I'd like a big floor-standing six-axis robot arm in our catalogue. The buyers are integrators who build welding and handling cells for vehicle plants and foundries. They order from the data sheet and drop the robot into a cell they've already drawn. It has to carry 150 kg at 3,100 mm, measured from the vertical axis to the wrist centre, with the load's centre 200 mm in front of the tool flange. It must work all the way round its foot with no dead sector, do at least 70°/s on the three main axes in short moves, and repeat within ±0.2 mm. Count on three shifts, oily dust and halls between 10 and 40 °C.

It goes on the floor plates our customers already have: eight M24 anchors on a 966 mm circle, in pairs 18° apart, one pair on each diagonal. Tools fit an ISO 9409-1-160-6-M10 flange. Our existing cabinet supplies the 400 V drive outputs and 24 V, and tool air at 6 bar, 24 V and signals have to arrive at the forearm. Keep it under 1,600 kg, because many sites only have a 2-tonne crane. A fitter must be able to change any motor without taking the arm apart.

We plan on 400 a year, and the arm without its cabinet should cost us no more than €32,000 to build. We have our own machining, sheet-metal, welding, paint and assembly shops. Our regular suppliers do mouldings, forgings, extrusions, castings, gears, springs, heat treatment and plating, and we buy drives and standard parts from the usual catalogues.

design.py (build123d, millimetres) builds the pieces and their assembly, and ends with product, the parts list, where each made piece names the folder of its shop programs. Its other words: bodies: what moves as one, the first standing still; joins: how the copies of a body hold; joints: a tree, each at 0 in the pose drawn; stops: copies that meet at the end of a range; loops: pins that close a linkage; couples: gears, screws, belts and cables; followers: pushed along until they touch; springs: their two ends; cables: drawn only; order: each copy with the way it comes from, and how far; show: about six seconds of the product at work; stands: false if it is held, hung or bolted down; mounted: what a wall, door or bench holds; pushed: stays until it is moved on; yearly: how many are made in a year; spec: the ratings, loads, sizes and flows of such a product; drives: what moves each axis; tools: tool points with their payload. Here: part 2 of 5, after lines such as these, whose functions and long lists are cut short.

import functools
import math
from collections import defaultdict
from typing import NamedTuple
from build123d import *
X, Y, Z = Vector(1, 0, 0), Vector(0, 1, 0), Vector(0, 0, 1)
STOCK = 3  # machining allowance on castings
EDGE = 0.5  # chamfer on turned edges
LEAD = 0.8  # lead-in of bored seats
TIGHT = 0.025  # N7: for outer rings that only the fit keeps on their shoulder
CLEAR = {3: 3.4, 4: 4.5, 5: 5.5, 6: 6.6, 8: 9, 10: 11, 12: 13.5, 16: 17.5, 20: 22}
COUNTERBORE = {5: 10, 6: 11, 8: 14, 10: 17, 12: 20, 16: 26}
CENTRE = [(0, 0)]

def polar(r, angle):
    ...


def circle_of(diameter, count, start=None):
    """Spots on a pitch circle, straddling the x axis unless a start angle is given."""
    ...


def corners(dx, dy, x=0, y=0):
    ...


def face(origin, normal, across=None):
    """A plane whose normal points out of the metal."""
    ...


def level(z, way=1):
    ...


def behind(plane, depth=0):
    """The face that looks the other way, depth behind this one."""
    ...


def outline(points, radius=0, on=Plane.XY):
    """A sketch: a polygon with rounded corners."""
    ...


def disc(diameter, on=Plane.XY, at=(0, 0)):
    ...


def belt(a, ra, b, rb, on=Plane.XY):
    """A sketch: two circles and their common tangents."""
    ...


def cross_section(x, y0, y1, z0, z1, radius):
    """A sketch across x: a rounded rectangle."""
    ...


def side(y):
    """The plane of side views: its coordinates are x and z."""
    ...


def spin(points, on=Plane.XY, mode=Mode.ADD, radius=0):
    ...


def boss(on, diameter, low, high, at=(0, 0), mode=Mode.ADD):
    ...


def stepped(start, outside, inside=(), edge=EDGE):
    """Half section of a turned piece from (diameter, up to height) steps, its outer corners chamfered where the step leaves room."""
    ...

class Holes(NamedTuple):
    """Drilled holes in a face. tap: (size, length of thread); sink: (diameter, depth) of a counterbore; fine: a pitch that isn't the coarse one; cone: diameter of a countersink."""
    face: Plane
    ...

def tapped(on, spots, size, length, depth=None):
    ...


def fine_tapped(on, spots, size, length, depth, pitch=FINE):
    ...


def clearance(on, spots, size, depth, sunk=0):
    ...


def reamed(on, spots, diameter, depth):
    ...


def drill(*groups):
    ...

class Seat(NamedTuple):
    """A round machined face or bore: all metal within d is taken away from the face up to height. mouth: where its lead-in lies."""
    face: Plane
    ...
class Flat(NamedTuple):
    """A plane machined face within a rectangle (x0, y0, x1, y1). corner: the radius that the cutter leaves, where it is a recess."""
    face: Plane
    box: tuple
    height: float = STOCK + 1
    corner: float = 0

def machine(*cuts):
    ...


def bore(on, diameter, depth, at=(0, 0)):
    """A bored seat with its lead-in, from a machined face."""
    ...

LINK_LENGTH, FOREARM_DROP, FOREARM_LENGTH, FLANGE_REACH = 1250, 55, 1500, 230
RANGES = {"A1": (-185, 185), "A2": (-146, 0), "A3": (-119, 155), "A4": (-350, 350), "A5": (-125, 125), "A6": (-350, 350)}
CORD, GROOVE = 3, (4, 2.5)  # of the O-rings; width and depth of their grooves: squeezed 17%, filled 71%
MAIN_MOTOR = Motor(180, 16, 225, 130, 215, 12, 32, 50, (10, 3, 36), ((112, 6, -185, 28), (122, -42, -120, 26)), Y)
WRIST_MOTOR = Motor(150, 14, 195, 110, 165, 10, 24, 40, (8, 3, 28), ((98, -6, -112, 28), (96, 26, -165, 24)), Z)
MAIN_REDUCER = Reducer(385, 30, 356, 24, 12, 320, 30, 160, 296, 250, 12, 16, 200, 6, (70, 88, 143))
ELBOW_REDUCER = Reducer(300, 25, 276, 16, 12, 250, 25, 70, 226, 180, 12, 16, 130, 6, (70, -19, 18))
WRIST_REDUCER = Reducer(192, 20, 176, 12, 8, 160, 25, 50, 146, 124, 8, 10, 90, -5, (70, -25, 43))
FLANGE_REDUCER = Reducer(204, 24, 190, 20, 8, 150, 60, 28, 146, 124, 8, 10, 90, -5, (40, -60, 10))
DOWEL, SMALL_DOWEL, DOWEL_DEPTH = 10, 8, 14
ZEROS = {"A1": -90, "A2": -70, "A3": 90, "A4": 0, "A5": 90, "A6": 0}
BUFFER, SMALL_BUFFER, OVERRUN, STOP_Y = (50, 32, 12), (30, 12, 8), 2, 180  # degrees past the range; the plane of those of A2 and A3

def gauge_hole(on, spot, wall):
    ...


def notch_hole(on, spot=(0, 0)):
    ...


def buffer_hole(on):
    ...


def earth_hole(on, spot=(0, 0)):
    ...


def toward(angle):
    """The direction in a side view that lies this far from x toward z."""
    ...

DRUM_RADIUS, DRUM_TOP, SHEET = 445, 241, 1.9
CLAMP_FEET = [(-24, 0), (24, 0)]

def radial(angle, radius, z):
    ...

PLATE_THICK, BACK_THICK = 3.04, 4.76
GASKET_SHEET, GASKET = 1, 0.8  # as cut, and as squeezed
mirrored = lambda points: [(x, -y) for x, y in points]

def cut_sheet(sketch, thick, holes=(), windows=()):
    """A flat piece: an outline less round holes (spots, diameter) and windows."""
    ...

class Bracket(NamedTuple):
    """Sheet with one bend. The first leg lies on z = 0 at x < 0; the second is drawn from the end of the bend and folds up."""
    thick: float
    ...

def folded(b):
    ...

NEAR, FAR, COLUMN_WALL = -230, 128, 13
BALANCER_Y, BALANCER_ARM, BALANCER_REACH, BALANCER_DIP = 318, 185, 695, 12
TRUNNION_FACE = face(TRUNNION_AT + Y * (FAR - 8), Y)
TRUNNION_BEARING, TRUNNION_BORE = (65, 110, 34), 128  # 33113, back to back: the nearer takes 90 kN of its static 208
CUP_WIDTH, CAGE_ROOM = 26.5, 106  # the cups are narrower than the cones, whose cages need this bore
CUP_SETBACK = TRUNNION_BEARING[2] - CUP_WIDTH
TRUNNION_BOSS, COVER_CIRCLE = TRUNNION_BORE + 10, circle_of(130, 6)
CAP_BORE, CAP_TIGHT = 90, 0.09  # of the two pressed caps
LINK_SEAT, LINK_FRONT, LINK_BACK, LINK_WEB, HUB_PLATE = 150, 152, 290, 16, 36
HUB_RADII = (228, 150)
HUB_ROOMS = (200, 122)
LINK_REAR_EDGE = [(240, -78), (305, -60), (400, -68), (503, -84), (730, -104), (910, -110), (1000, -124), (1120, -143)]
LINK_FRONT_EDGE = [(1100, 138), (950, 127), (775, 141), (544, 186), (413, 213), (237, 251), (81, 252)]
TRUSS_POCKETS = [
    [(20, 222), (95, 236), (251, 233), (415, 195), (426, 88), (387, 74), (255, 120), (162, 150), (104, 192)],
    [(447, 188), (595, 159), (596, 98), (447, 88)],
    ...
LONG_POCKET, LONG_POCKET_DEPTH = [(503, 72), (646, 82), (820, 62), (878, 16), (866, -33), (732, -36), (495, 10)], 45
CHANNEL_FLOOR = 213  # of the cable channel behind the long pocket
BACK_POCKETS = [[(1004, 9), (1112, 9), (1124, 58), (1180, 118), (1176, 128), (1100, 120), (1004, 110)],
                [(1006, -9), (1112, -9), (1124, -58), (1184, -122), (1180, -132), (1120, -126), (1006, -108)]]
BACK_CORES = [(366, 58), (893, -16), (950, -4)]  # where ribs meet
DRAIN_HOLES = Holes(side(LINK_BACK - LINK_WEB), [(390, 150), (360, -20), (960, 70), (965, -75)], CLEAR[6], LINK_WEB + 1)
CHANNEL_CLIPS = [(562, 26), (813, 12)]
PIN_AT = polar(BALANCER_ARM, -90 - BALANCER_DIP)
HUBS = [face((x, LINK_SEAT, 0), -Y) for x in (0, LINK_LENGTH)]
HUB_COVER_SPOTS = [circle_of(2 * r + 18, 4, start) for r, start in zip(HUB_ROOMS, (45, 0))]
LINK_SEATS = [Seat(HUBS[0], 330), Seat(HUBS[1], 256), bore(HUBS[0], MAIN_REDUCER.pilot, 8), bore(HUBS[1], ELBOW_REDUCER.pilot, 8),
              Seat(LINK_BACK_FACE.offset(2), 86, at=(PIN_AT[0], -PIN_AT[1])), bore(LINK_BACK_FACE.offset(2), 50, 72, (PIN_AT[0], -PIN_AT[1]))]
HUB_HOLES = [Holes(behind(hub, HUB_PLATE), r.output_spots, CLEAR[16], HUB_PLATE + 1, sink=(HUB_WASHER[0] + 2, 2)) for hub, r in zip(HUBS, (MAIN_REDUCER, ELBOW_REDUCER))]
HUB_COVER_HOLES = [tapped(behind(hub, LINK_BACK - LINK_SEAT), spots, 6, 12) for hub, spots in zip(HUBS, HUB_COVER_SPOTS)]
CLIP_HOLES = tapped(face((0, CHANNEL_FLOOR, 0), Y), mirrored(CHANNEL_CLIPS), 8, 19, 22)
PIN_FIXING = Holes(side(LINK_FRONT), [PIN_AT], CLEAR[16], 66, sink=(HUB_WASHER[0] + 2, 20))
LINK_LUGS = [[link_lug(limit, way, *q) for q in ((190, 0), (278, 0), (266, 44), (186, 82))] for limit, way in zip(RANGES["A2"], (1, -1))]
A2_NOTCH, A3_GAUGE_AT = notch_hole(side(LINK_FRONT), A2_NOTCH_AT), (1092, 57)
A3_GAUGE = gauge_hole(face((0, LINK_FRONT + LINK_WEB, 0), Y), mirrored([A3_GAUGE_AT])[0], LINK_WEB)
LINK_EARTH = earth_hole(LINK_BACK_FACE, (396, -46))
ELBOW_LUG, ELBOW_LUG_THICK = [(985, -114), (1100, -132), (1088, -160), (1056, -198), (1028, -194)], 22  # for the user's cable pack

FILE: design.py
ELBOW_LUG_HOLE = tapped(side(230), [(1046, -168)], 10, ELBOW_LUG_THICK + 3, ELBOW_LUG_THICK + 5)
LINK_HOLES = [*HUB_HOLES, *HUB_COVER_HOLES, CLIP_HOLES, DRAIN_HOLES, PIN_FIXING, A2_NOTCH, A3_GAUGE, LINK_EARTH, ELBOW_LUG_HOLE,
              *[reamed(hub, r.dowel_spots, DOWEL, DOWEL_DEPTH) for hub, r in zip(HUBS, (MAIN_REDUCER, ELBOW_REDUCER))]]


def link_side(y, inset):
    """A sketch: the link arm's outline."""
    low, high = (r - inset for r in HUB_RADII)
    hub = [Vector(*polar(low, t)) for t in (105, 210, 322)]
    head = [Vector(LINK_LENGTH, 0) + Vector(*polar(high, t)) for t in (-90, 0, 90)]
    rear = [hub[2], *[Vector(u, w + inset) for u, w in LINK_REAR_EDGE], head[0]]
    front = [head[2], *[Vector(u, w - inset) for u, w in LINK_FRONT_EDGE], hub[0]]
    return side(y) * Face(Wire([Edge.make_three_point_arc(*hub), Edge.make_spline(rear, [Vector(*polar(1, 52)), X], scale=False),
                                Edge.make_three_point_arc(*head), Edge.make_spline(front, [-X, Vector(*polar(1, 195))], scale=False)]))


@functools.cache
def link_arm_body():
    with BuildPart() as p:
        loft([link_side(y, inset) for y, inset in ((LINK_FRONT, 2.5), (LINK_FRONT + 3, 0), (LINK_BACK - 9, 4), (LINK_BACK - 3, 6.5), (LINK_BACK, 11))], ruled=True)
        for hub, reducer in zip(HUBS, (MAIN_REDUCER, ELBOW_REDUCER)):
            spin([(0, -4), (reducer.output / 2 + 8, -4), (reducer.output / 2 + 6, STOCK), (0, STOCK)], hub)
        spin([(0, -4), (39, -4), (38, 2 + STOCK), (0, 2 + STOCK)], face((PIN_AT[0], LINK_BACK, PIN_AT[1]), Y))
    return p.part


@functools.cache
def link_arm_hollows():
    """Pockets, hub rooms and channel; each stands out of the face that it opens to."""
    with BuildPart() as front:
        for pocket in TRUSS_POCKETS:
            extrude(outline(pocket, 13, side(LINK_FRONT - 10)), LINK_BACK - LINK_WEB - LINK_FRONT + 10, dir=Y, taper=1.5)
        loft([outline(LONG_POCKET, 22, side(LINK_FRONT - 10)),
              outline([(688 + (u - 688) * 0.88, 24 + (w - 24) * 0.45) for u, w in LONG_POCKET], 9, side(LINK_FRONT + LONG_POCKET_DEPTH))], ruled=True)
        fillet([e for f in front.faces().filter_by(Plane.XZ) if f.center().Y > LINK_FRONT for e in f.edges()], 5)
    with BuildPart() as back:
        for hub, room, reducer in zip(HUBS, HUB_ROOMS, (MAIN_REDUCER, ELBOW_REDUCER)):
            eye = reducer.pilot / 2 - 16
            spin([(0, -15), (eye + 1, -15), (eye, LINK_FRONT + 3 - LINK_SEAT), (eye + 1.5, HUB_PLATE), (room - 7, HUB_PLATE), (room - 3, HUB_PLATE + 4), (room, 160), (0, 160)], behind(hub))
        spin([(0, -110), (43, -110), (40, 30), (0, 30)], face((PIN_AT[0], LINK_BACK, PIN_AT[1]), Y), Mode.SUBTRACT)  # boss for the balancer's pin
        extrude(outline(LONG_POCKET, 22, side(LINK_BACK + 10)), LINK_BACK + 10 - CHANNEL_FLOOR, dir=-Y, taper=1.5)
        for pocket in [*[outline(q, 4, side(LINK_BACK + 10)) for q in BACK_POCKETS], *[disc(28, side(LINK_BACK + 10), q) for q in BACK_CORES]]:
            extrude(pocket, LINK_BACK + 10 - LINK_FRONT - LINK_WEB, dir=-Y, taper=1)
        spin([(0, -76), (20, -76), (22.5, 20), (0, 20)], face((PIN_AT[0], LINK_BACK, PIN_AT[1]), Y))
    return front.part, back.part


@functools.cache
def link_arm_casting():
    front, back = link_arm_hollows()
    with BuildPart() as p:
        add(link_arm_body())
        add(front, mode=Mode.SUBTRACT)
        fillet([e for e in p.edges(Select.NEW) if e.center().Y < LINK_FRONT + 1], 3)
        extrude([outline(lug, 4, side(LINK_FRONT)) for lug in LINK_LUGS], STOP_Y + 32 - LINK_FRONT, dir=Y)
        extrude(outline(ELBOW_LUG, 6, ELBOW_LUG_HOLE.face), ELBOW_LUG_THICK, dir=Y)
        add(back, mode=Mode.SUBTRACT)
        for spot in CHANNEL_CLIPS:  # collars on the long pocket's floor
            spin([(11, -1), (20, -1), (17, 7), (12.5, 7)], Plane(side(LINK_FRONT + LONG_POCKET_DEPTH).location * Pos(*spot)))
    return p.part


def make_link_arm():
    with BuildPart() as p:
        add(link_arm_casting())
        machine(*LINK_SEATS)
        drill(*LINK_HOLES)
    return p.part


def hub_cover(k, notch=None):
    sketch = disc(2 * HUB_ROOMS[k] + 33)
    if notch:
        sketch = (sketch - notch).face()
        sketch = sketch.fillet_2d(4, [v for v in sketch.vertices() if v.distance_to(notch) < EDGE and v.distance_to(Vertex()) > HUB_ROOMS[k]])
    return cut_sheet(sketch, SHEET, [(HUB_COVER_SPOTS[k], CLEAR[6])])


def make_shoulder_cover():
    return hub_cover(0, disc(92, at=(PIN_AT[0], -PIN_AT[1])))


def make_elbow_cover():
    return hub_cover(1)


# ---------------------------------------------------------------- arm housing and extension

ARM_FRONT, EXTENSION, ARM_REAR, MOTOR_PLATE, ARM_WALL = -555, 400, 189, 25, 10
ARM_TUBE = [(ARM_FRONT - STOCK, 121), (-330, 125), (-120, 125), (40, 114), (140, 74)]  # x, radius
ARM_WEDGE = [(-400, 45, -112, 70, 30), (ARM_REAR + STOCK, 88, -250, 250, 18)]  # x, half width, bottom, top, corner
WRIST_MOTOR_PITCH, A3_MOTOR_TURN = 160, 10
A3_SEAT = face((0, LINK_SEAT - ELBOW_REDUCER.length, FOREARM_DROP), Y)
A3_MOTOR_FACE = face((0, -100, FOREARM_DROP), -Y, toward(A3_MOTOR_TURN))
ARM_NOSE, ARM_TAIL = face((ARM_FRONT, 0, 0), -X), face((ARM_REAR, 0, 0), X)
BULKHEAD, BULKHEAD_THICK = face((100, 0, 0), X), 24
TUBE_BEARING, GEAR_BEARING, PINION_BEARING, IDLER_BEARING = (50, 80, 16), (65, 90, 13), (40, 68, 15), (20, 47, 14)  # 6010, 6913, 6008, 6204
PINION_SPOTS = [(0, WRIST_MOTOR_PITCH), (0, -WRIST_MOTOR_PITCH)]
IDLER_SPOTS = [(0, WRIST_MOTOR_PITCH / 2), (0, -WRIST_MOTOR_PITCH / 2)]
# A plate clamps the outer ring of the 6913, which stands 0.1 proud of its recess. The bulkhead's other bores are blind, and a lip seal in front of
# that bearing closes the middle one
GEAR_FACE_X, GEAR_RETAINER, GEAR_RETAINER_SPOTS, PROUD = 97, (45, 49), corners(34, 40), 0.1
GEAR_RECESS = Flat(face((GEAR_FACE_X - PROUD, 0, 0), X), (-GEAR_RETAINER[0] - 1, -GEAR_RETAINER[1] - 1, GEAR_RETAINER[0] + 1, GEAR_RETAINER[1] + 1), corner=8)
BULKHEAD_SEAL, BULKHEAD_SEAL_MOUTH, ROD_SEAL = (50, 72, 8), face((78, 0, 0), X), (15, 32, 7)
AXLE_D, AXLE_SEAT, REAR_AXLE_FOOT = IDLER_BEARING[0], 11, 16
PLATE_SPOTS = [(s * 74, z) for s in (-1, 1) for z in (-160, 0, 160)] + corners(32, 234)
PLATE_DOWELS = [(0, 236), (0, -236)]  # keep the motors in line with their pinions' bearings
ARM_JOINT, ARM_SPIGOT = circle_of(226, 20), 180
ARM_DOWELS = circle_of(202, 2, 0)  # at both ends of the extension
INSPECTION = face((-403, -128, 0), -Y)
DRESS_PAD, CONNECTOR_PAD = face((-270, -130, 0), -Y), face((-250, -112, 100), Z)
DRESS_SCREWS, CONNECTOR_FOOT = [(0, -22), (0, 22)], [(-74, 8), (74, 8)]
ARM_SIDE_BOSSES = [face((x, -hw, z), -Y) for x, hw, z in ((-28, 80, -118), (71, 86, -112), (150, 88, 167), (150, 92, 116))]
ARM_EARTH = earth_hole(ARM_SIDE_BOSSES[-1])
# A wall behind the A3 reducer, with a lip seal on the pinion and a duct to two plugs, shuts its grease in. The rear gears have the room behind
# the bulkhead and three plugs of their own. The tube between them and the wrist is dry, and has a drain.
A3_WALL, PINION_SEAL, DUCT = (27, 33), (40, 55, 7), (18, 43)  # from the seat to the wall's faces; the duct's width, and how far from the seat
A3_SEAL_SEAT = A3_SEAT.offset(-48)
ARM_PLUGS = [fine_tapped(face(at, way), CENTRE, 16, thread, depth) for at, way, thread, depth in (
    ((0, 43, 223), Z, 16, 52), ((0, 80, -135), Y, 16, 36), ((150, -40, 266), Z, 16, 48), ((150, -90, -160), -Y, 19, 23),
    ((150, 90, -160), Y, 19, 23), ((-270, FAR, -22), Y, 27, 31))]
TOP_PAD = face((0, 30, 138), Z)
SLEEVE_D, SLEEVE_HEIGHT, MANIFOLD_SCREWS = 44, 34, [(-45, 0), (45, 0)]
SLEEVE_CLIP, MANIFOLD = face(TOP_PAD.origin - X * 335, Z, Y), face(TOP_PAD.origin - X * 420, Z)  # the clip keeps the harness in the sector that the link arm never sweeps
BAND_AT, BAND_DROP, BAND_THICK = Vector(-145, -86, 181), 39, 1.5  # a steel band holds the sleeve where it turns out over the A3 motor
BAND_PAD = face(BAND_AT - Z * BAND_DROP, (-1, -1, 0), Z)
BAND_HOLE = tapped(BAND_PAD, CENTRE, 6, 12)


def link_in_arm(a3):
    return Pos(0, 0, FOREARM_DROP) * Rot(0, a3 - 180, 0) * Pos(-LINK_LENGTH, 0, 0)


A3_NOTCH = notch_hole(face((link_in_arm(ZEROS["A3"]) * Pos(A3_GAUGE_AT[0], LINK_FRONT - 11, A3_GAUGE_AT[1])).position, Y))
A3_STOPS = [buffer_hole(Plane(link_in_arm(a3) * face(Vector(1025, STOP_Y, w) + toward(flank) * BUFFER[1], -toward(flank), Y).location))  # square to the link arm's flanks
            for a3, w, flank in ((RANGES["A3"][0] - OVERRUN, -127, 261), (RANGES["A3"][1] + OVERRUN, 129, 93))]
_ends = [stop.face.from_local_coords((0, v, 0)) for stop in A3_STOPS for v in (28, -28)]
A3_LUG = [(q.X, q.Z) for q in _ends] + [(-308, 130), (-292, 188)]

ARM_SEATS = [Seat(ARM_NOSE, 250), bore(ARM_NOSE, ARM_SPIGOT, 8), Flat(ARM_TAIL, (-95, -256, 95, 256)),
             *[Seat(BULKHEAD, d, at=s) for spots, d in ((PINION_SPOTS, 90), (IDLER_SPOTS, 52)) for s in spots],
             GEAR_RECESS, bore(GEAR_RECESS.face, GEAR_BEARING[1] - TIGHT, GEAR_BEARING[2] - PROUD), bore(BULKHEAD_SEAL_MOUTH, *BULKHEAD_SEAL[1:]),
             *[bore(BULKHEAD, AXLE_D, REAR_AXLE_FOOT + 1, s) for s in IDLER_SPOTS], *[bore(BULKHEAD, PINION_BEARING[1] - TIGHT, PINION_BEARING[2], s) for s in PINION_SPOTS],
             Seat(A3_SEAT, ELBOW_REDUCER.flange + 4), bore(A3_SEAT, ELBOW_REDUCER.spigot, A3_WALL[0] - 1), bore(A3_SEAL_SEAT.offset(PINION_SEAL[2]), *PINION_SEAL[1:]),
             Seat(A3_MOTOR_FACE, 266, 30), bore(A3_MOTOR_FACE, MAIN_MOTOR.pilot, 30), Seat(INSPECTION, 124), bore(INSPECTION, CAP_BORE, 24)]
ARM_HOLES = [tapped(ARM_NOSE, ARM_JOINT, 8, 18), reamed(ARM_NOSE, ARM_DOWELS, DOWEL, DOWEL_DEPTH), tapped(ARM_TAIL, PLATE_SPOTS, 8, 15, 17.5),
             tapped(A3_SEAT, ELBOW_REDUCER.case_spots, 12, 24, 27),
             tapped(A3_MOTOR_FACE, MAIN_MOTOR.spots, 12, 40, 44), reamed(ARM_TAIL, PLATE_DOWELS, DOWEL, DOWEL_DEPTH),
             tapped(GEAR_RECESS.face, GEAR_RETAINER_SPOTS, 5, 11, 13.5),
             tapped(DRESS_PAD, DRESS_SCREWS, 8, 26, 29), tapped(CONNECTOR_PAD, CONNECTOR_FOOT, 8, 17, 20),
             *[tapped(on, CENTRE, 10, 16, 20) for on in ARM_SIDE_BOSSES[:-1]], ARM_EARTH, *ARM_PLUGS, A3_NOTCH, *A3_STOPS,
             tapped(SLEEVE_CLIP, CLAMP_FEET, 8, 13, 16), tapped(MANIFOLD, MANIFOLD_SCREWS, 6, 13, 16), BAND_HOLE]


def wedge_section(x, inset=0):
    a, b = ARM_WEDGE
    _, half, low, high, radius = (u + (v - u) * (x - a[0]) / (b[0] - a[0]) for u, v in zip(a, b))
    return cross_section(x, inset - half, half - inset, low + inset, high - inset, max(radius - inset, 8))

@functools.cache
def arm_housing_casting():
    elbow = face((0, 0, FOREARM_DROP), Y)
    seat, wall = A3_SEAT.origin.Y, BULKHEAD.origin.X - BULKHEAD_THICK
    with BuildPart() as room:
        spin([(0, ARM_FRONT + 26), (111, ARM_FRONT + 26), *[(r - ARM_WALL, x) for x, r in ARM_TUBE[1:]], (0, ARM_TUBE[-1][0])], Plane.YZ)
        loft([wedge_section(x, ARM_WALL) for x in (-340, ARM_REAR - 22)], ruled=True)
        spin([(0, -70), (136, -70), (140, 46), (0, 46)], elbow)
        extrude(outline(corners(130, 260), on=Plane.YZ.offset(wall)), BULKHEAD_THICK - 1, mode=Mode.SUBTRACT)
        for spots, diameter, depth in ((CENTRE, 92, 34), (IDLER_SPOTS, 32, 29), (PINION_SPOTS, 72, 27)):  # bosses on the bulkhead's front
            extrude([disc(diameter, BULKHEAD.offset(-depth), spot) for spot in spots], 12, mode=Mode.SUBTRACT)
        extrude(outline(corners(64, 222), 24, ARM_TAIL.offset(5)), -32)
        boss(ARM_NOSE, ARM_SPIGOT - 2 * STOCK, -32, 5)
        for on in ARM_SIDE_BOSSES:  # their holes stay blind
            spin([(0, -32), (13, -32), (17, 0), (0, 0)], on, Mode.SUBTRACT)
        boss(A3_SEAT, 302, -A3_WALL[1], 0, mode=Mode.SUBTRACT)
        boss(A3_SEAL_SEAT, 84, -3, 20, mode=Mode.SUBTRACT)
        extrude(outline([(-17, -152), (17, -152), (17, 210), (-17, 210)], 8, side(A3_SEAL_SEAT.origin.Y - 3)), 45, dir=Y, mode=Mode.SUBTRACT)
        boss(A3_MOTOR_FACE, 276, -28, 40, mode=Mode.SUBTRACT)
    with BuildPart() as p:
        spin([(0, ARM_TUBE[0][0]), *[(r, x) for x, r in ARM_TUBE], (0, ARM_TUBE[-1][0])], Plane.YZ)
        loft([wedge_section(row[0]) for row in ARM_WEDGE], ruled=True)
        fillet(p.edges(Select.NEW), 25)
        spin([(0, -103), (134, -103), (142, -94), (149, -64), (152, 36), (166, 54), (166, FAR), (0, FAR)], elbow, radius=6)
        lug = outline(A3_LUG, 4, side(LINK_FRONT - 4))
        extrude(lug, STOP_Y + 32 - LINK_FRONT + 4, dir=Y)
        extrude(lug, 155, dir=Vector(0, -5, -3).normalized())
        boss(A3_NOTCH.face, 24, -80, 0)
        spin([(0, -52), (12, -52), (9, 0), (0, 0)], BAND_PAD)
        extrude(outline([(-476, -14), (-353, -14), (-353, -36), (-317, -36), (-317, 36), (-353, 36), (-353, 14), (-476, 14)], 8, TOP_PAD), -36)
        for on in ARM_SIDE_BOSSES + [h.face for h in ARM_PLUGS]:
            spin([(0, -22), (24, -22), (15, 0), (0, 0)], on)
        spin([(0, -36), (30, -36), (15, 0), (0, 0)], ARM_PLUGS[2].face)
        spin([(0, -30), (64, -30), (57, STOCK), (0, STOCK)], INSPECTION)
        add(room.part, mode=Mode.SUBTRACT)
        boss(A3_MOTOR_FACE, 258, STOCK, 40, mode=Mode.SUBTRACT)
        spin([(0, -A3_WALL[0]), (151, -A3_WALL[0]), (163, 8 - A3_WALL[0]), (163, 40), (0, 40)], A3_SEAT)
        spin([(0, -60), (23, -60), (23, -45), (25, -45), (25, -41), (33, -41), (34, -A3_WALL[0]), (122, -A3_WALL[0]), (122, STOCK), (154, STOCK), (156, 70), (0, 70)], A3_SEAT, Mode.SUBTRACT)
        for low, high, deep in ((-143, -40, 12), (-64, 26, 18), (84, 177, 18)):
            extrude(outline(corners(DUCT[0] / 2, (high - low) / 2, 0, (high + low) / 2), 6, side(seat - DUCT[1])), deep, dir=Y, mode=Mode.SUBTRACT)
        boss(A3_MOTOR_FACE, MAIN_MOTOR.pilot - 2 * STOCK, -32, 30, mode=Mode.SUBTRACT)
        for spots, pad in ((PINION_SPOTS, 84), (IDLER_SPOTS, 44)):
            extrude([disc(pad, BULKHEAD.offset(STOCK), spot) for spot in spots], -4 - STOCK)
        extrude([disc(PINION_BEARING[1] - 8, BULKHEAD.offset(-PINION_BEARING[2] - 4), spot) for spot in PINION_SPOTS], BULKHEAD_THICK, mode=Mode.SUBTRACT)
        boss(BULKHEAD_SEAL_MOUTH, GEAR_BEARING[1] - 8, 0, 27, mode=Mode.SUBTRACT)
        boss(BULKHEAD_SEAL_MOUTH, BULKHEAD_SEAL[1] - 2 * STOCK, -14, 1, mode=Mode.SUBTRACT)
        cored = CAP_BORE / 2 - STOCK
        spin([(0, 5), (cored, 5), (cored, -17), (cored + 6, -18), (cored + 15, -30), (cored + 15, -40), (0, -40)], INSPECTION, Mode.SUBTRACT)  # the boss is cored out behind the cap's seat
        extrude(outline(corners(18, 38), 10, DRESS_PAD), -22)
        extrude(outline([(-86, -12), (86, -12), (86, 30), (-86, 30)], 10, CONNECTOR_PAD), -30)
    return p.part


def make_arm_housing():
    with BuildPart() as p:
        add(arm_housing_casting())
        machine(*ARM_SEATS)
        drill(*ARM_HOLES)
    return p.part


MOTOR_SPOTS = [(0, WRIST_MOTOR_PITCH), (0, 0), (0, -WRIST_MOTOR_PITCH)]  # A4, A6, A5
PLATE_OUTLINE = (88, 250, 18)
MOTOR_PLATE_FIXING = clearance(level(MOTOR_PLATE), PLATE_SPOTS, 8, MOTOR_PLATE, 9)
MOTOR_PLATE_HOLES = [MOTOR_PLATE_FIXING, tapped(level(MOTOR_PLATE), [(x + u, y + v) for x, y in MOTOR_SPOTS for u, v in WRIST_MOTOR.spots], 10, MOTOR_PLATE + 3, 31)]
MOTOR_PLATE_PINS = reamed(level(0, -1), PLATE_DOWELS, DOWEL, DOWEL_DEPTH)
MOTOR_PLATE_AXLES = [bore(level(0, -1), AXLE_D, AXLE_SEAT, s) for s in IDLER_SPOTS]
MOTOR_PLATE_SEATS = [bore(level(MOTOR_PLATE), WRIST_MOTOR.pilot, MOTOR_PLATE + 0.5, s) for s in MOTOR_SPOTS]


def make_motor_plate():
    with BuildPart() as p:
        extrude(outline(corners(*PLATE_OUTLINE[:2]), PLATE_OUTLINE[2]), MOTOR_PLATE)
        machine(*MOTOR_PLATE_SEATS, *MOTOR_PLATE_AXLES)
        drill(*MOTOR_PLATE_HOLES, MOTOR_PLATE_PINS)
    return p.part


def make_gear_retainer():
    return cut_sheet(outline(corners(*GEAR_RETAINER), 8), PLATE_THICK, [(GEAR_RETAINER_SPOTS, CLEAR[5]), (CENTRE, GEAR_BEARING[1] - 8)])


def make_arm_gasket():
    return cut_sheet(outline(corners(87, 248), 18), GASKET_SHEET, [(PLATE_SPOTS, CLEAR[8]), (PLATE_DOWELS, DOWEL + 0.5)], [outline(corners(66, 226), 6)])


INSPECTION_CAP = [(0, -16), (44, -16), ((CAP_BORE + CAP_TIGHT) / 2, -15), ((CAP_BORE + CAP_TIGHT) / 2, 0), (55, 0), (55, 3), (52, 5), (0, 5)]


def make_inspection_cap():
    with BuildPart() as p:
        spin(INSPECTION_CAP)
    return p.part


# The extension stands on its rear face, z toward the wrist.
WRIST_JOINT = circle_of(216, 12)
EXTENSION_FLANGE, NOTCH_LENGTH = 12, 35
EXTENSION_SHAPE = [(121, 0), (121, EXTENSION_FLANGE), (116, EXTENSION_FLANGE + 6), (118, 80), (115, 180), (110, 300), (110, 338), (120, 372), (120, EXTENSION)]
SPIGOT_FIT, SPIGOT_LENGTH, SEAL_PLATE_RIM = 0.06, 6, 4
EXTENSION_SEATS = [Seat(level(EXTENSION), 250), bore(level(EXTENSION), ARM_SPIGOT, SPIGOT_LENGTH + SEAL_PLATE_RIM + 0.1)]
EXTENSION_FIXING = clearance(level(0, -1), ARM_JOINT, 8, EXTENSION_FLANGE)
EXTENSION_HOLES = [EXTENSION_FIXING, tapped(level(EXTENSION), WRIST_JOINT, 8, 18), *[reamed(on, ARM_DOWELS, DOWEL, DOWEL_DEPTH) for on in (level(0, -1), level(EXTENSION))]]
EXTENSION_LIP = 170  # its cored bore at the front
EXTENSION_FOOT = [(ARM_SPIGOT / 2 - SPIGOT_FIT / 2 - LEAD, -SPIGOT_LENGTH), (ARM_SPIGOT / 2 - SPIGOT_FIT / 2, LEAD - SPIGOT_LENGTH), (ARM_SPIGOT / 2 - SPIGOT_FIT / 2, 0)]


@functools.cache
def extension_casting(stock=STOCK):
    shape = [Vector(r, 0, z) for r, z in EXTENSION_SHAPE]
    foot = [(ARM_SPIGOT / 2 + stock, -SPIGOT_LENGTH - stock), (ARM_SPIGOT / 2 + stock, -stock), (121, -stock)] if stock else [*EXTENSION_FOOT, (121, 0)]
    low = [Vector(r, 0, z) for r, z in [(106, 100), (96, 76), (92, 30), (80, 16), (80, -SPIGOT_LENGTH - stock), *foot]] + shape[1:3]
    high = shape[6:8] + [Vector(r, 0, z) for r, z in [(120, EXTENSION + STOCK), (EXTENSION_LIP / 2, EXTENSION + STOCK), (EXTENSION_LIP / 2, EXTENSION - 15), (102, 372), (105, 355), (101, 330), (100, 300), (106, 100)]]
    with BuildPart() as p:
        section = Wire([*[Edge.make_line(a, b) for run in (low, high) for a, b in zip(run, run[1:])], Edge.make_spline(shape[2:7])])
        revolve(Face(section), Axis.Z)
        notch = [(105.5, EXTENSION_FLANGE), (130, EXTENSION_FLANGE), (130, EXTENSION_FLANGE + NOTCH_LENGTH + 10), (105.5, EXTENSION_FLANGE + NOTCH_LENGTH)]
        extrude([outline(notch, on=Plane.XZ.rotated((0, 0, math.degrees(math.atan2(y, x))))) for x, y in ARM_JOINT], 7.5, both=True, mode=Mode.SUBTRACT)
    return p.part


def make_extension():
    with BuildPart() as p:
        add(extension_casting(0))
        machine(*EXTENSION_SEATS)
        drill(*EXTENSION_HOLES)
    return p.part


DRESS_FITTINGS = [(38, 9), (38, 56), (38, 109), (38, 165)]
DRESS_SOCKET = (-22, 154)
DRESS_BRACKET = Bracket(4.76, 6, 90, (-40, 40), corners(22, 40, -22), [([(-26, -22), (-26, 22)], CLEAR[8])],
                        [(0, -40), (0, 40), (10, 40), (10, 120), (-52, 120), (-52, 190), (62, 190), (62, -130), (10, -130), (10, -40)],
                        [(DRESS_FITTINGS + [DRESS_SOCKET], 16.5), ([(38, -70), (38, -105)], 20)])


def make_dress_bracket():
    return folded(DRESS_BRACKET)


# ---------------------------------------------------------------- wrist

FORK_END, FORK_FLANGE, FORK_NEAR, FORK_FAR, FORK_GAP = 360, 26, -158, 128, 110
RING_THICK, RING_LENGTH, RING_NECK = 28, 103, 152
A4_SEAT = face((FORK_END + RING_LENGTH + WRIST_REDUCER.length, 0, 0), -X)
HOUSING_LENGTH = 154
HOUSING_REAR = FOREARM_LENGTH + ARM_FRONT - EXTENSION
HOUSING_SEAT = HOUSING_REAR - A4_SEAT.origin.X
# The A4 reducer's grease room: a plate with an O-ring and a lip seal shuts its back, and the extension holds the plate's rim.
# Two plugs on the far side, one high and one low, open into the gap round the reducer's spigot.
A4_ROOM, A4_ROOM_END, A4_SEAL, SEAL_PLATE_FACE = 165, 17.5, (50, 68, 8), 3
A4_PORTS = [radial(angle, 120, 13) for angle in (60, 300)]
A4_PLUGS, A4_DUCTS = [fine_tapped(on, CENTRE, 16, 12, 16) for on in A4_PORTS], [Holes(on, CENTRE, 8, 39) for on in A4_PORTS]
SEAL_PLATE = stepped(-SPIGOT_LENGTH - SEAL_PLATE_RIM, [(ARM_SPIGOT - 1, -SPIGOT_LENGTH), (A4_ROOM - 0.1, SEAL_PLATE_FACE)], [(56, SEAL_PLATE_FACE - A4_SEAL[2]), (A4_SEAL[1], SEAL_PLATE_FACE)])
SEAL_PLATE_RING = (A4_ROOM - 5, -1.5)  # bore and height of its O-ring
HOUSING_SKIN, HOUSING_BORE = [(120, 0), (120, 124), (118, 130), (105, 150), (104, HOUSING_LENGTH)], 98
HOUSING_MOUTH = [(HOUSING_BORE + EDGE, HOUSING_LENGTH), (HOUSING_BORE, HOUSING_LENGTH - EDGE), (HOUSING_BORE, HOUSING_SEAT), (80 + LEAD, HOUSING_SEAT), (80, HOUSING_SEAT - LEAD)]
HOUSING_BACK = [(80, A4_ROOM_END), (A4_ROOM / 2, A4_ROOM_END), (A4_ROOM / 2, 2 - SPIGOT_LENGTH), (A4_ROOM / 2 + LEAD, -SPIGOT_LENGTH)]
WRIST_HOUSING = [*HOUSING_BACK, *EXTENSION_FOOT, *HOUSING_SKIN, *HOUSING_MOUTH]
HOUSING_FIXING = Holes(level(HOUSING_LENGTH), WRIST_JOINT, CLEAR[8], HOUSING_LENGTH + 1, sink=(COUNTERBORE[8], HOUSING_LENGTH - 64))
GAUGE_ANGLE, GAUGE_Z = 150, 90
GAUGE_FACE = radial(GAUGE_ANGLE, 120, GAUGE_Z)
HOUSING_GAUGE = gauge_hole(GAUGE_FACE, (0, 0), 22)
CASE_THREAD = (23, 25)  # M8 x 40 through a wrist reducer's flange: 2.5 d in the aluminium


def wrist_case_holes(on):
    return [tapped(on, WRIST_REDUCER.case_spots, 8, *CASE_THREAD), reamed(on, WRIST_REDUCER.case_dowels, SMALL_DOWEL, DOWEL_DEPTH)]


HOUSING_CASE_HOLES = wrist_case_holes(face((0, 0, HOUSING_SEAT), Z, Y))
HOUSING_PINS = reamed(level(0, -1), ARM_DOWELS, DOWEL, DOWEL_DEPTH)


def wrist_housing_casting():
    """With stock on both ends and in the bores; the spigot is turned from the stock that the risers stand on."""
    rear, front, seat = -SPIGOT_LENGTH - STOCK, HOUSING_LENGTH + STOCK, HOUSING_SEAT + STOCK
    return turned([(80 - STOCK, rear), (HOUSING_SKIN[0][0], rear), *HOUSING_SKIN[1:], (HOUSING_SKIN[-1][0], front),
                   (HOUSING_BORE - STOCK, front), (HOUSING_BORE - STOCK, seat), (80 - STOCK, seat)])


def make_wrist_housing():
    with BuildPart() as p:
        spin(WRIST_HOUSING)
        drill(HOUSING_FIXING, *HOUSING_CASE_HOLES, HOUSING_PINS, HOUSING_GAUGE, *A4_PLUGS)
        drill(*A4_DUCTS)
    return p.part


def make_seal_plate():
    inside, height = SEAL_PLATE_RING
    with BuildPart() as p:
        spin(SEAL_PLATE)
        spin(tube(A4_ROOM + 2, inside, height - GROOVE[0] / 2, height + GROOVE[0] / 2), mode=Mode.SUBTRACT)
    return p.part


FORK_RIM, FORK_NECK = 101, 97  # radii of the bolt ring, and of the body that runs straight into it
NUT_GROOVE, FORK_STUD, FORK_NUT = (82, 17), (16, 35), (8, 13, 6.8)  # radius and width of the groove for the nuts; a stud's lengths in the output ring and out of it
FORK_JOINT, FORK_DOWEL_CIRCLE = circle_of(188, 20), 150
BEVEL_BEARING, SHAFT_BEARING = (55, 90, 18), (15, 28, 7)  # 6011, 6902
OUTPUT_RING = stepped(-4, [(89.96, 0), (RING_NECK, RING_LENGTH - RING_THICK), (2 * FORK_RIM, RING_LENGTH), (89.96, RING_LENGTH + SPIGOT_LENGTH)], [(70, RING_LENGTH + SPIGOT_LENGTH)])
RING_FIXING = clearance(level(RING_LENGTH), WRIST_REDUCER.output_spots, 10, RING_LENGTH, 11)
RING_PINS = reamed(level(RING_LENGTH), circle_of(FORK_DOWEL_CIRCLE, 2), DOWEL, DOWEL_DEPTH)
A4_NOTCH = notch_hole(radial(GAUGE_ANGLE + 90, RING_NECK / 2, GAUGE_Z - HOUSING_SEAT - WRIST_REDUCER.length))
RING_HOLES = [RING_FIXING, tapped(level(RING_LENGTH), FORK_JOINT, 8, FORK_STUD[0] + 3, 22), RING_PINS, reamed(level(0, -1), WRIST_REDUCER.dowel_spots, DOWEL, DOWEL_DEPTH), A4_NOTCH]


def output_ring_casting():
    """With stock all over."""
    return turned(stepped(-4 - STOCK, [(90 + 2 * STOCK, -STOCK), (RING_NECK + 2 * STOCK, RING_LENGTH - RING_THICK - STOCK), (2 * (FORK_RIM + STOCK), RING_LENGTH + STOCK),
                                       (90 + 2 * STOCK, RING_LENGTH + SPIGOT_LENGTH + STOCK)], [(70 - 2 * STOCK, RING_LENGTH + SPIGOT_LENGTH + STOCK)], edge=1))


def make_output_ring():
    with BuildPart() as p:
        spin(OUTPUT_RING)
        drill(*RING_HOLES)
    return p.part


CROSS_X, BEVEL_SEAT = 180, 48  # where the cross shafts lie, and their bearings from the apex
FORK_ROWS = [(0, FORK_NEAR, 120, 100, 18), (42, FORK_NEAR, 120, 98, 19), (84, FORK_NEAR, 120, 95, 22), (126, -154, 120, 94, 29), (168, -145, 119, 94, 42), (210, -132, 114, 95, 60),
             (252, -117, 107, 96, 77), (294, -103, 100, FORK_NECK, 91), (FORK_END - FORK_FLANGE + 2, -FORK_NECK, FORK_NECK, FORK_NECK, 94)]  # x, near, far, half height, corner
FORK_TAIL, FORK_CAP_FACE, FORK_GEAR_FACE = face((FORK_END, 0, 0), X), face((0, FORK_NEAR, 0), -Y), face((0, FORK_FAR, 0), Y)
CAP_SPOTS = corners(30, 42)
COVER_SPOTS = [polar(89, a) for a in (90, 135, 180, 225, 270)] + [(CROSS_X + polar(76, a)[0], polar(76, a)[1]) for a in (-90, -30, 30, 90)] + [(CROSS_X / 2, s * 82.6) for s in (-1, 1)]
# The idlers' axle stands in a blind bore of the fork and in one of the cover, which two dowels keep in line
AXLE_AT, AXLE_SPAN = (CROSS_X / 2, 0), 54.2  # span: from the fork's face to the cover's boss
COVER_DOWEL, COVER_DOWELS = 6, [polar(89, 157.5), (CROSS_X + 76, 0)]
RETAINER_SPOTS = circle_of(104, 4)
FORK_INNER_PAD = (76, 3)  # radius and height of the seat for the A5 reducer
FORK_SEATS = [Seat(FORK_TAIL, 220), bore(FORK_TAIL, BEVEL_BEARING[1], FORK_END - CROSS_X - BEVEL_SEAT),
              Seat(FORK_CAP_FACE, 190), bore(FORK_CAP_FACE, 85, 8), Seat(FORK_CAP_FACE.offset(-52), 60, 46, 44),
              Flat(FORK_GEAR_FACE, (-104, -104, 270, 104)), bore(FORK_GEAR_FACE, BEVEL_BEARING[1], FORK_FAR - BEVEL_SEAT, (CROSS_X, 0)), bore(FORK_GEAR_FACE, AXLE_D, AXLE_SEAT, AXLE_AT)]
FORK_FIXING = clearance(FORK_TAIL, FORK_JOINT, 8, FORK_FLANGE)
A5_OUTPUT_HOLES = clearance(FORK_GEAR_FACE, WRIST_REDUCER.output_spots, 10, FORK_FAR - FORK_GAP, 5)
FORK_GAUGE = gauge_hole(face((116, -160, 0), -Y), (0, 0), 32)
FORK_PINS = reamed(FORK_TAIL, circle_of(FORK_DOWEL_CIRCLE, 2, 0), DOWEL, DOWEL_DEPTH)
FORK_PLUGS = [fine_tapped(face((245, 0, s * 93), Z * s), CENTRE, 16, 18, 21) for s in (1, -1)]  # fill and drain the room of the mitre gears
SWIVEL_RIM, A6_DROP = FLANGE_REDUCER.flange / 2, 172  # the rim of the swivel's flange, and how far it lies from A5


def a5_stop(way):
    """Where a buffer stands in the flank of the slot: the swivel's flange meets it one degree past its range.."""
    along, out = (toward(way * a) for a in (179 - RANGES["A5"][1], 269 - RANGES["A5"][1]))
    return tapped(face(along * A6_DROP - out * (SWIVEL_RIM + SMALL_BUFFER[1]), out, along), CENTRE, SMALL_BUFFER[2], 13, 16)


A5_STOPS = [a5_stop(1), a5_stop(-1)]
FORK_HOLES = [FORK_FIXING, A5_OUTPUT_HOLES, tapped(FORK_CAP_FACE, CAP_SPOTS, 8, 16), tapped(FORK_GEAR_FACE, COVER_SPOTS, 6, 18, 21),
              tapped(FORK_GEAR_FACE, [(CROSS_X + x, y) for x, y in RETAINER_SPOTS], 5, 17, 20), FORK_GAUGE,
              reamed(FORK_GEAR_FACE, COVER_DOWELS, COVER_DOWEL, 9.5), reamed(FORK_GEAR_FACE, WRIST_REDUCER.dowel_spots, DOWEL - 0.03, 20)]  # under size: these two go through


@functools.cache
def fork_casting():
    x, near, far, half, corner = FORK_ROWS[0]
    nose = Vector(CROSS_X, 0)
    with BuildPart() as hollows:  # round the mitre gears' bearings, and in the near cheek
        loft([cross_section(*row) for row in ((148, -94, 94, -20, 20, 14), (215, -116, 98, -78, 78, 40), (262, -96, 88, -80, 80, 66), (304, -70, 70, -70, 70, 68), (338, -70, 70, -70, 70, 68))], ruled=True)
        boss(FORK_TAIL, 114, CROSS_X + BEVEL_SEAT - 10 - FORK_END, 0, mode=Mode.SUBTRACT)
        boss(FORK_GEAR_FACE, 114, BEVEL_SEAT - 10 - FORK_FAR, 0, (CROSS_X, 0), Mode.SUBTRACT)
        for stop in A5_STOPS:
            extrude(outline(corners(30, 44), 10, stop.face.offset(20)), -28, mode=Mode.SUBTRACT)
            boss(stop.face, 30, -24, 0, mode=Mode.SUBTRACT)
    with BuildPart() as recess:
        extrude(belt((0, 0), 80, (105, 0), 50, side(1 - FORK_GAP)), 19, dir=-Y, taper=3)
        boss(FORK_CAP_FACE, 84, -60, 0, mode=Mode.SUBTRACT)
    with BuildPart() as p:
        loft([cross_section(x, near, far, -half, half, corner) for x, near, far, half, corner in FORK_ROWS])
        end = outline([(near, 0), (far, 0), (far, half), (near, half)], on=Plane.YZ)
        revolve(end.fillet_2d(corner, [v for v in end.vertices() if v.Z > 1]), Axis((0, 0, 0), -Y), 180)
        floor, width = NUT_GROOVE
        boss(FORK_TAIL, 2 * FORK_RIM, -FORK_FLANGE, STOCK)
        spin([(floor, 0), (150, 0), (150, width + 12), (floor, width)], behind(FORK_TAIL, FORK_FLANGE), Mode.SUBTRACT, radius=3)
        boss(FORK_CAP_FACE, 178, -14, STOCK)
        extrude(belt((0, 0), 98, (CROSS_X, 0), 85, FORK_GEAR_FACE.offset(STOCK)), -60)
        extrude(outline(corners(13, 32), 9, FORK_GAUGE.face), -20)
        extrude([outline(corners(8, 7, 0, s * 20), 4, FORK_GAUGE.face) for s in (1, -1)], -5, mode=Mode.SUBTRACT)
        crotch = [nose + Vector(*polar(52, a)) for a in (145, 180, 215)]
        slot = [crotch[2], crotch[2] + Vector(*polar(110, -42)), Vector(-120, -120), Vector(-120, 120), crotch[0] + Vector(*polar(110, 42)), crotch[0]]
        room = Face(Wire([Edge.make_three_point_arc(*crotch), *[Edge.make_line(a, b) for a, b in zip(slot, slot[1:])]]))
        extrude(side(-FORK_GAP) * room, 2 * FORK_GAP + FORK_INNER_PAD[1], dir=Y, mode=Mode.SUBTRACT)
        fillet([e for e in p.edges(Select.NEW) if e.center().Y < 0.1 - FORK_GAP and e.center().X < CROSS_X / 2], 5)
        boss(behind(FORK_GEAR_FACE, FORK_FAR - FORK_GAP), 2 * FORK_INNER_PAD[0], -8, STOCK)
        add([hollows.part, recess.part], mode=Mode.SUBTRACT)
        for stop in A5_STOPS:
            extrude(outline(corners(21, 36), 6, stop.face), 30, mode=Mode.SUBTRACT)
        for plug in FORK_PLUGS:
            boss(plug.face, 28, 0, 10, mode=Mode.SUBTRACT)
        boss(FORK_TAIL, 85, CROSS_X - FORK_END - 2, 5, mode=Mode.SUBTRACT)  # rooms of the mitre gears
        boss(FORK_GEAR_FACE, 85, -FORK_FAR - 24, 5, (CROSS_X, 0), Mode.SUBTRACT)
        boss(FORK_GEAR_FACE, 58, -30, 5, mode=Mode.SUBTRACT)
        boss(FORK_CAP_FACE, 54, -60, 5, mode=Mode.SUBTRACT)
    return p.part


def make_fork():
    with BuildPart() as p:
        add(fork_casting())
        machine(*FORK_SEATS, Seat(behind(FORK_GEAR_FACE, FORK_FAR - FORK_GAP), 2 * FORK_INNER_PAD[0] + 2))
        drill(*FORK_HOLES, FORK_PINS, *FORK_PLUGS, *A5_STOPS)
    return p.part


CAP_RADIUS, CAP_HEIGHT = 88, 15
WRIST_CAP = [(0, 0), (CAP_RADIUS - EDGE, 0), (CAP_RADIUS, EDGE), (CAP_RADIUS, 5), (84, 9), (74, 13), (62, CAP_HEIGHT), (0, CAP_HEIGHT)]
CAP_HOLES = clearance(level(CAP_HEIGHT), CAP_SPOTS, 8, CAP_HEIGHT, 7)


def make_wrist_cap():
    with BuildPart() as p:
        spin(WRIST_CAP)
        drill(CAP_HOLES)
    return p.part


COVER_DEPTH, COVER_FLANGE, COVER_WALL = 64, 10, 6
COVER_BOSS = face((*AXLE_AT, AXLE_SPAN - GASKET), -Z)
COVER_SEATS = [Flat(level(0, -1), (-104, -104, 270, 104)), Seat(COVER_BOSS, 42), bore(COVER_BOSS, AXLE_D, AXLE_SEAT)]
COVER_PINS = reamed(level(0, -1), mirrored(COVER_DOWELS), COVER_DOWEL, COVER_FLANGE + 2)
COVER_FIXING = clearance(level(COVER_FLANGE), COVER_SPOTS, 6, COVER_FLANGE, 1)
COVER_PLUG = fine_tapped(level(COVER_DEPTH + 6), [(CROSS_X / 2, 45)], 16, 16, 20)
COVER_HOLES = [COVER_FIXING, COVER_PLUG, COVER_PINS]


def cover_plan(z, grow):
    return belt((0, 0), 74 + grow, (CROSS_X, 0), 61 + grow, level(z))


@functools.cache
def gear_cover_body():
    with BuildPart() as p:
        loft([cover_plan(-STOCK, 23), cover_plan(COVER_FLANGE, 22.5)])
        loft([cover_plan(0, COVER_WALL + 1.5), cover_plan(COVER_DEPTH, COVER_WALL - 0.5)])
        fillet(p.faces().sort_by(Axis.Z)[-1].edges(), 8)
        spin([(0, -10), (18, -10), (16, 0), (0, 0)], Plane(COVER_PLUG.places()[0]))
    return p.part


@functools.cache
def gear_cover_casting():
    with BuildPart() as room:
        loft([cover_plan(-STOCK - 1, 1.5), cover_plan(COVER_DEPTH - COVER_WALL, -0.5)])
        fillet(room.faces().sort_by(Axis.Z)[-1].edges(), 3)
    with BuildPart() as p:
        add(gear_cover_body())
        add(room.part, mode=Mode.SUBTRACT)
        spin([(0, -AXLE_SEAT - 5), (17, -AXLE_SEAT - 5), (21, -8), (18, STOCK), (0, STOCK)], COVER_BOSS)
    return p.part


def make_gear_cover():
    with BuildPart() as p:
        add(gear_cover_casting())
        machine(*COVER_SEATS)
        drill(*COVER_HOLES)
    return p.part


def make_cover_gasket():
    return cut_sheet(cover_plan(0, 22), GASKET_SHEET, [(COVER_SPOTS, CLEAR[6]), (COVER_DOWELS, COVER_DOWEL + 0.5)], [cover_plan(0, 1.5)])


def make_bearing_retainer():
    return cut_sheet(disc(116), PLATE_THICK, [(RETAINER_SPOTS, CLEAR[5]), (CENTRE, 82)])


SWIVEL_RADIUS, SWIVEL_FLANGE = 96, 10
SWIVEL_NECK = [(56, -20), (88, -86), (93, -100), (84, -151), (SWIVEL_RIM - 1, SWIVEL_FLANGE - A6_DROP)]  # radius, height: a cone that narrows to the bolt ring
SCALLOP = 14  # round each screw's head, in the blend from cone to ring
SWIVEL_PAD = (19, 14, -110, 99)  # on the near side: half sizes, height of its middle, and how far out its face lies
A5_SEAT = face((0, FORK_GAP - WRIST_REDUCER.length, 0), Y)
A6_SEAT = level(-A6_DROP, -1)
SWIVEL_NEAR = face((0, -106, 0), -Y)
BEVEL_BACK, SHIM = 32, 0.5  # from the apex to the seat of the small mitre gears; each mitre gear's shim is picked by its contact pattern
SPINDLE_SEAT = 45  # from the apex to the lip that the A6 spindle's bearing lies against
SWIVEL_SEATS = [Seat(A5_SEAT, 198, 40), bore(A5_SEAT, WRIST_REDUCER.spigot, 27), Seat(SWIVEL_NEAR, 130), bore(SWIVEL_NEAR, TUBE_BEARING[1] - TIGHT, TUBE_BEARING[2]),
                Seat(A6_SEAT, 220), bore(A6_SEAT, FLANGE_REDUCER.spigot, 18), Seat(level(-SPINDLE_SEAT, -1), SHAFT_BEARING[1], 16)]
SWIVEL_FIXING = clearance(A6_SEAT, FLANGE_REDUCER.case_spots, 8, SWIVEL_FLANGE)
SWIVEL_PLUG = fine_tapped(face((-SWIVEL_RADIUS - 2, -40, 0), -X), CENTRE, 16, 26, 30)
SWIVEL_DRAIN = fine_tapped(radial(135, 92, -116), CENTRE, 16, 19, 22)
A6_GAUGE_AT = (0, -FLANGE_REDUCER.case_circle / 2)  # on the reducer's seat: between two screws on the far side
SWIVEL_GAUGE = gauge_hole(level(SWIVEL_FLANGE - A6_DROP), mirrored([A6_GAUGE_AT])[0], SWIVEL_FLANGE + 2)._replace(tap=(8, SWIVEL_FLANGE + 2.5), depth=SWIVEL_FLANGE + 5)
A5_NOTCH = notch_hole(face((FORK_GAUGE.face.origin.X, -96, 0), -Y))
SWIVEL_CASE_HOLES = wrist_case_holes(A5_SEAT)
SWIVEL_HOLES = [SWIVEL_FIXING, *SWIVEL_CASE_HOLES, SWIVEL_PLUG, SWIVEL_DRAIN, SWIVEL_GAUGE, A5_NOTCH]

@functools.cache
def swivel_casting():
    across, seat, foot = face((0, 0, 0), Y), A5_SEAT.origin.Y, A6_SEAT.origin.Z
    with BuildPart() as p:
        spin([(0, -106 - STOCK), (60, -106 - STOCK), (62, -104), (84, -102), (SWIVEL_RADIUS, -88), (SWIVEL_RADIUS, seat + STOCK), (0, seat + STOCK)], across, radius=STOCK)
        spin([(0, SWIVEL_NECK[0][1]), *SWIVEL_NECK, (SWIVEL_RIM, foot + SWIVEL_FLANGE - 1), (SWIVEL_RIM, foot - STOCK), (0, foot - STOCK)])
        scallops = [belt(spot, SCALLOP / 2, Vector(*spot) * 1.2, SCALLOP / 2, level(foot + SWIVEL_FLANGE)) for spot in FLANGE_REDUCER.case_spots]
        extrude(scallops, 14, mode=Mode.SUBTRACT)
        extrude(outline(corners(14, 10, 0, FLANGE_REDUCER.case_circle / 2 + 3), on=level(foot + SWIVEL_FLANGE)), 54, mode=Mode.SUBTRACT)  # for the cartridge
        wide, high, middle, out = SWIVEL_PAD
        extrude(outline(corners(wide, high, 0, middle), 7, side(-out)), -22)
        extrude([outline(corners(3.5, 8, s * 10, middle), 3, side(-out)) for s in (1, -1)], -4, mode=Mode.SUBTRACT)
        spin([(0, -12), (18, -12), (15, 0), (0, 0)], SWIVEL_PLUG.face)
        boss(SWIVEL_DRAIN.face, 23, -8, 0)
        extrude(belt((0, 0), 8.5, (-34, 0), 16, A5_NOTCH.face), -18)  # lug for the notch
        boss(A5_SEAT, 200, STOCK, 50, mode=Mode.SUBTRACT)
        spin([(0, -112), (36, -112), (36, -82), (70, -80), (77, -70), (77, seat + 5), (0, seat + 5)], across, Mode.SUBTRACT)
        spin([(0, foot - 5), (72, foot - 5), (72, foot + 15), (77, foot + 20), (77, -109), (50, -109), (41, -99), (0, -99)], mode=Mode.SUBTRACT)
        spin([(0, -BEVEL_BACK), (21, -BEVEL_BACK), (27, -90), (0, -90)])  # post for the A6 shaft's bearing
        boss(level(-60), 30, -42, 0, mode=Mode.SUBTRACT)
        boss(level(-60), 22, -2, 32, mode=Mode.SUBTRACT)
    return p.part


def make_swivel():
    with BuildPart() as p:
        add(swivel_casting())
        machine(*SWIVEL_SEATS)
        drill(*SWIVEL_HOLES)
    return p.part


# ISO 9409-1-160-6-M10. z = 0 bears on the A6 reducer's output.
FLANGE_THICK = FLANGE_REACH + A6_SEAT.origin.Z - FLANGE_REDUCER.length
TOOL_FLANGE = [(0, -4), (44.2, -4), (44.98, -3.2), (44.98, 0), (99, 0), (100, 1), (100, FLANGE_THICK - 3), (97, FLANGE_THICK), (50 + LEAD, FLANGE_THICK),
               (50, FLANGE_THICK - LEAD), (50, FLANGE_THICK - 8), (0, FLANGE_THICK - 8)]
FLANGE_FIXING = clearance(level(FLANGE_THICK), FLANGE_REDUCER.output_spots, 10, FLANGE_THICK, 13)
A6_NOTCH = Holes(level(0, -1), mirrored([A6_GAUGE_AT]), 4.5, 1)  # a drill's point
FLANGE_HOLES = [FLANGE_FIXING, tapped(level(FLANGE_THICK), circle_of(160, 6, 30), 10, 16), reamed(level(FLANGE_THICK), [(80, 0)], 10, 14),
                reamed(level(0, -1), FLANGE_REDUCER.dowel_spots, DOWEL, DOWEL_DEPTH), A6_NOTCH]


def make_tool_flange():
    with BuildPart() as p:
        spin(TOOL_FLANGE)
        drill(*FLANGE_HOLES)
    return p.part


# ---------------------------------------------------------------- counterbalance
# z runs from the trunnion toward the pin on the link arm.

CAN_RADIUS, CAN_WALL, CAN_REAR, CAN_FRONT, CAN_HEAD, CAN_LID = 157, 8, -205, 400, 20, 20
CAN_SPOTS = circle_of(2 * CAN_RADIUS + 2, 6, 0)
CAN_PAD = face((0, -165, 0), -Y)
TRUNNION_SPOTS = circle_of(116, 6, 0)
ROD_D, GUIDE_SEAT = 38.1, (62, 56)
CAN_TAIL, CAN_NOSE = level(CAN_REAR, -1), level(CAN_FRONT + 12)
CAN_BOSS = CAN_NOSE.origin.Z - GUIDE_SEAT[1]
CAN_EYE = tapped(face((172, 0, -50), X), CENTRE, 10, 20, 23)
CAN_SEATS = [Seat(CAN_TAIL, 350), Seat(CAN_NOSE, 100), bore(CAN_NOSE, GUIDE_SEAT[0], GUIDE_SEAT[1] + 2), Seat(CAN_PAD, 166, 12), bore(CAN_PAD, 60, 6.5)]
CAN_HOLES = [tapped(CAN_TAIL, CAN_SPOTS, 10, 22), tapped(CAN_PAD, TRUNNION_SPOTS, 12, 36, 40), CAN_EYE]


@functools.cache
def canister_casting():
    with BuildPart() as p:
        spin([(0, CAN_REAR - STOCK), (CAN_RADIUS, CAN_REAR - STOCK), (CAN_RADIUS, -36), (170, -30), (170, 30), (CAN_RADIUS, 36), (CAN_RADIUS, CAN_FRONT - 14),
              (CAN_RADIUS - 14, CAN_FRONT), (48, CAN_FRONT), (44, CAN_NOSE.origin.Z + STOCK), (0, CAN_NOSE.origin.Z + STOCK)], radius=STOCK)
        extrude([disc(22, level(CAN_REAR - STOCK), s) for s in CAN_SPOTS], CAN_FRONT - 20 - CAN_REAR)  # ribs that take the lid's bolts
        boss(CAN_PAD, 156, -50, STOCK)
        boss(CAN_EYE.face, 30, -20, 0)
        inner, head = CAN_RADIUS - CAN_WALL, CAN_FRONT - CAN_HEAD
        steps = [(d / 2 - 1, head - (k + up) * SPRING_STEP) for k, d in enumerate(SPRING_PILOTS) for up in (0, 1)]  # each spring has a seat and a pilot
        spin([(0, CAN_REAR - 5), (inner - 4, CAN_REAR - 5), (inner - 4, 90), (inner, 110), (inner, head - 6), (inner - 6, head), *steps, (58, steps[-1][1]), (55, CAN_BOSS),
              (GUIDE_SEAT[0] / 2 - STOCK, CAN_BOSS), (GUIDE_SEAT[0] / 2 - STOCK, CAN_FRONT + 40), (0, CAN_FRONT + 40)], mode=Mode.SUBTRACT)
    return p.part


def make_canister():
    with BuildPart() as p:
        add(canister_casting())
        machine(*CAN_SEATS)
        drill(*CAN_HOLES)
    return p.part


CAN_LID_RADIUS = 171
CAN_LID_HOLES = clearance(level(CAN_LID), CAN_SPOTS, 10, CAN_LID)
JACK_HOLE = fine_tapped(level(CAN_LID), CENTRE, 16, CAN_LID + 3, CAN_LID + 6)


def canister_lid_casting(stock=STOCK):
    with BuildPart() as p:
        spin([(0, -stock), (CAN_LID_RADIUS, -stock), (CAN_LID_RADIUS, CAN_LID), (0, CAN_LID)])
        fillet(p.edges().sort_by(Axis.Z)[-1], 2)
    return p.part


def make_canister_lid():
    with BuildPart() as p:
        add(canister_lid_casting(0))
        drill(CAN_LID_HOLES, JACK_HOLE)
    return p.part


TRUNNION_SEAL, COVER_THICK = (75, 90, 8), 10
JOURNAL = BALANCER_Y + CAN_PAD.origin.Y - TRUNNION_FACE.origin.Y  # from the pad to the first bearing
TRUNNION = stepped(-6, [(59.96, 0), (150, 18), (TRUNNION_SEAL[0], JOURNAL), (TRUNNION_BEARING[0] - 0.02, JOURNAL + TRUNNION_BORE - 0.5)])
TRUNNION_FIXING = clearance(level(18), TRUNNION_SPOTS, 12, 18, 9)
TRUNNION_HOLES = [TRUNNION_FIXING, tapped(level(JOURNAL + TRUNNION_BORE - 0.5), CENTRE, 16, 32)]
# The rod's eye holds a sealed spherical roller bearing, 107 kN dynamic and 108 static, against a shoulder
EYE_BEARING, SUPPORT_RING, STUD = (50, 90, 28), (62, 50.05, 3), (24, 36)  # the stud's lengths in the eye and in the rod
ROD_END_RADIUS, ROD_END_LENGTH, ROD_END_FOOT, ROD_END_THICK = 59, 72, 68, 34
EYE_FACE = level(EYE_BEARING[2] / 2)
ROD_END_SEATS = [Seat(EYE_FACE, 2 * ROD_END_RADIUS + 2), bore(EYE_FACE, EYE_BEARING[1] - TIGHT, EYE_BEARING[2]), Seat(level(-ROD_END_THICK / 2 - 0.5), EYE_BEARING[1] - 8)]
ROD_END_HOLES = [tapped(EYE_FACE, RETAINER_SPOTS, 5, 11), tapped(face((ROD_END_LENGTH, 0, 0), X), CENTRE, 20, 35, 40)]
PIN_COLLAR = BALANCER_Y - LINK_BACK - 2 - EYE_BEARING[2] / 2
PIN_END = PIN_COLLAR + EYE_BEARING[2] + SUPPORT_RING[2]
PIN_SHANK = 70  # a screw through the link arm draws the collar onto its boss, and the collar takes the tilt
BALANCER_PIN = stepped(-PIN_SHANK, [(50.08, 0), (74, PIN_COLLAR - 4), (57, PIN_COLLAR), (EYE_BEARING[0] - 0.01, PIN_END - 0.3)])
PIN_HOLES = [tapped(on, CENTRE, 16, 32) for on in (level(PIN_END - 0.3), level(-PIN_SHANK, -1))]
END_PLATE = stepped(0, [(74, 9)], [(CLEAR[16], 9)])
# The end plate clamps the cones on one spacer, the cover's spigot the cups on the other; the two are ground as a pair to give 0.03 of preload
SPACER_LENGTH = TRUNNION_BORE - 2 * TRUNNION_BEARING[2]
TRUNNION_SPACER, CONE_SPACER = (109.9, 98), (72, 65.2)
BEARING_COVER = stepped(-CUP_SETBACK, [(TRUNNION_SPACER[0], PROUD), (146, COVER_THICK)], [(CAGE_ROOM, 1), (TRUNNION_SEAL[1], COVER_THICK)], edge=0.25)
BEARING_COVER_HOLES = clearance(level(COVER_THICK), COVER_CIRCLE, 6, COVER_THICK, 6.5)
# The rod runs in two bushes at the ends of a tube, which carry the 300 Nm of the plate's and the springs' weight at 1 MPa. Grease from the nipple
# passes along their grooves, and out under the rear wiper.
GUIDE_ENDS, GUIDE_BORE, GUIDE_COLLAR, BUSH, WIPER, WIPER_SEAT, GREASE_ROOM = (130, 433), 41.275, 69, (48, 40), (ROD_D, 50.8, 6.35), 7, 13
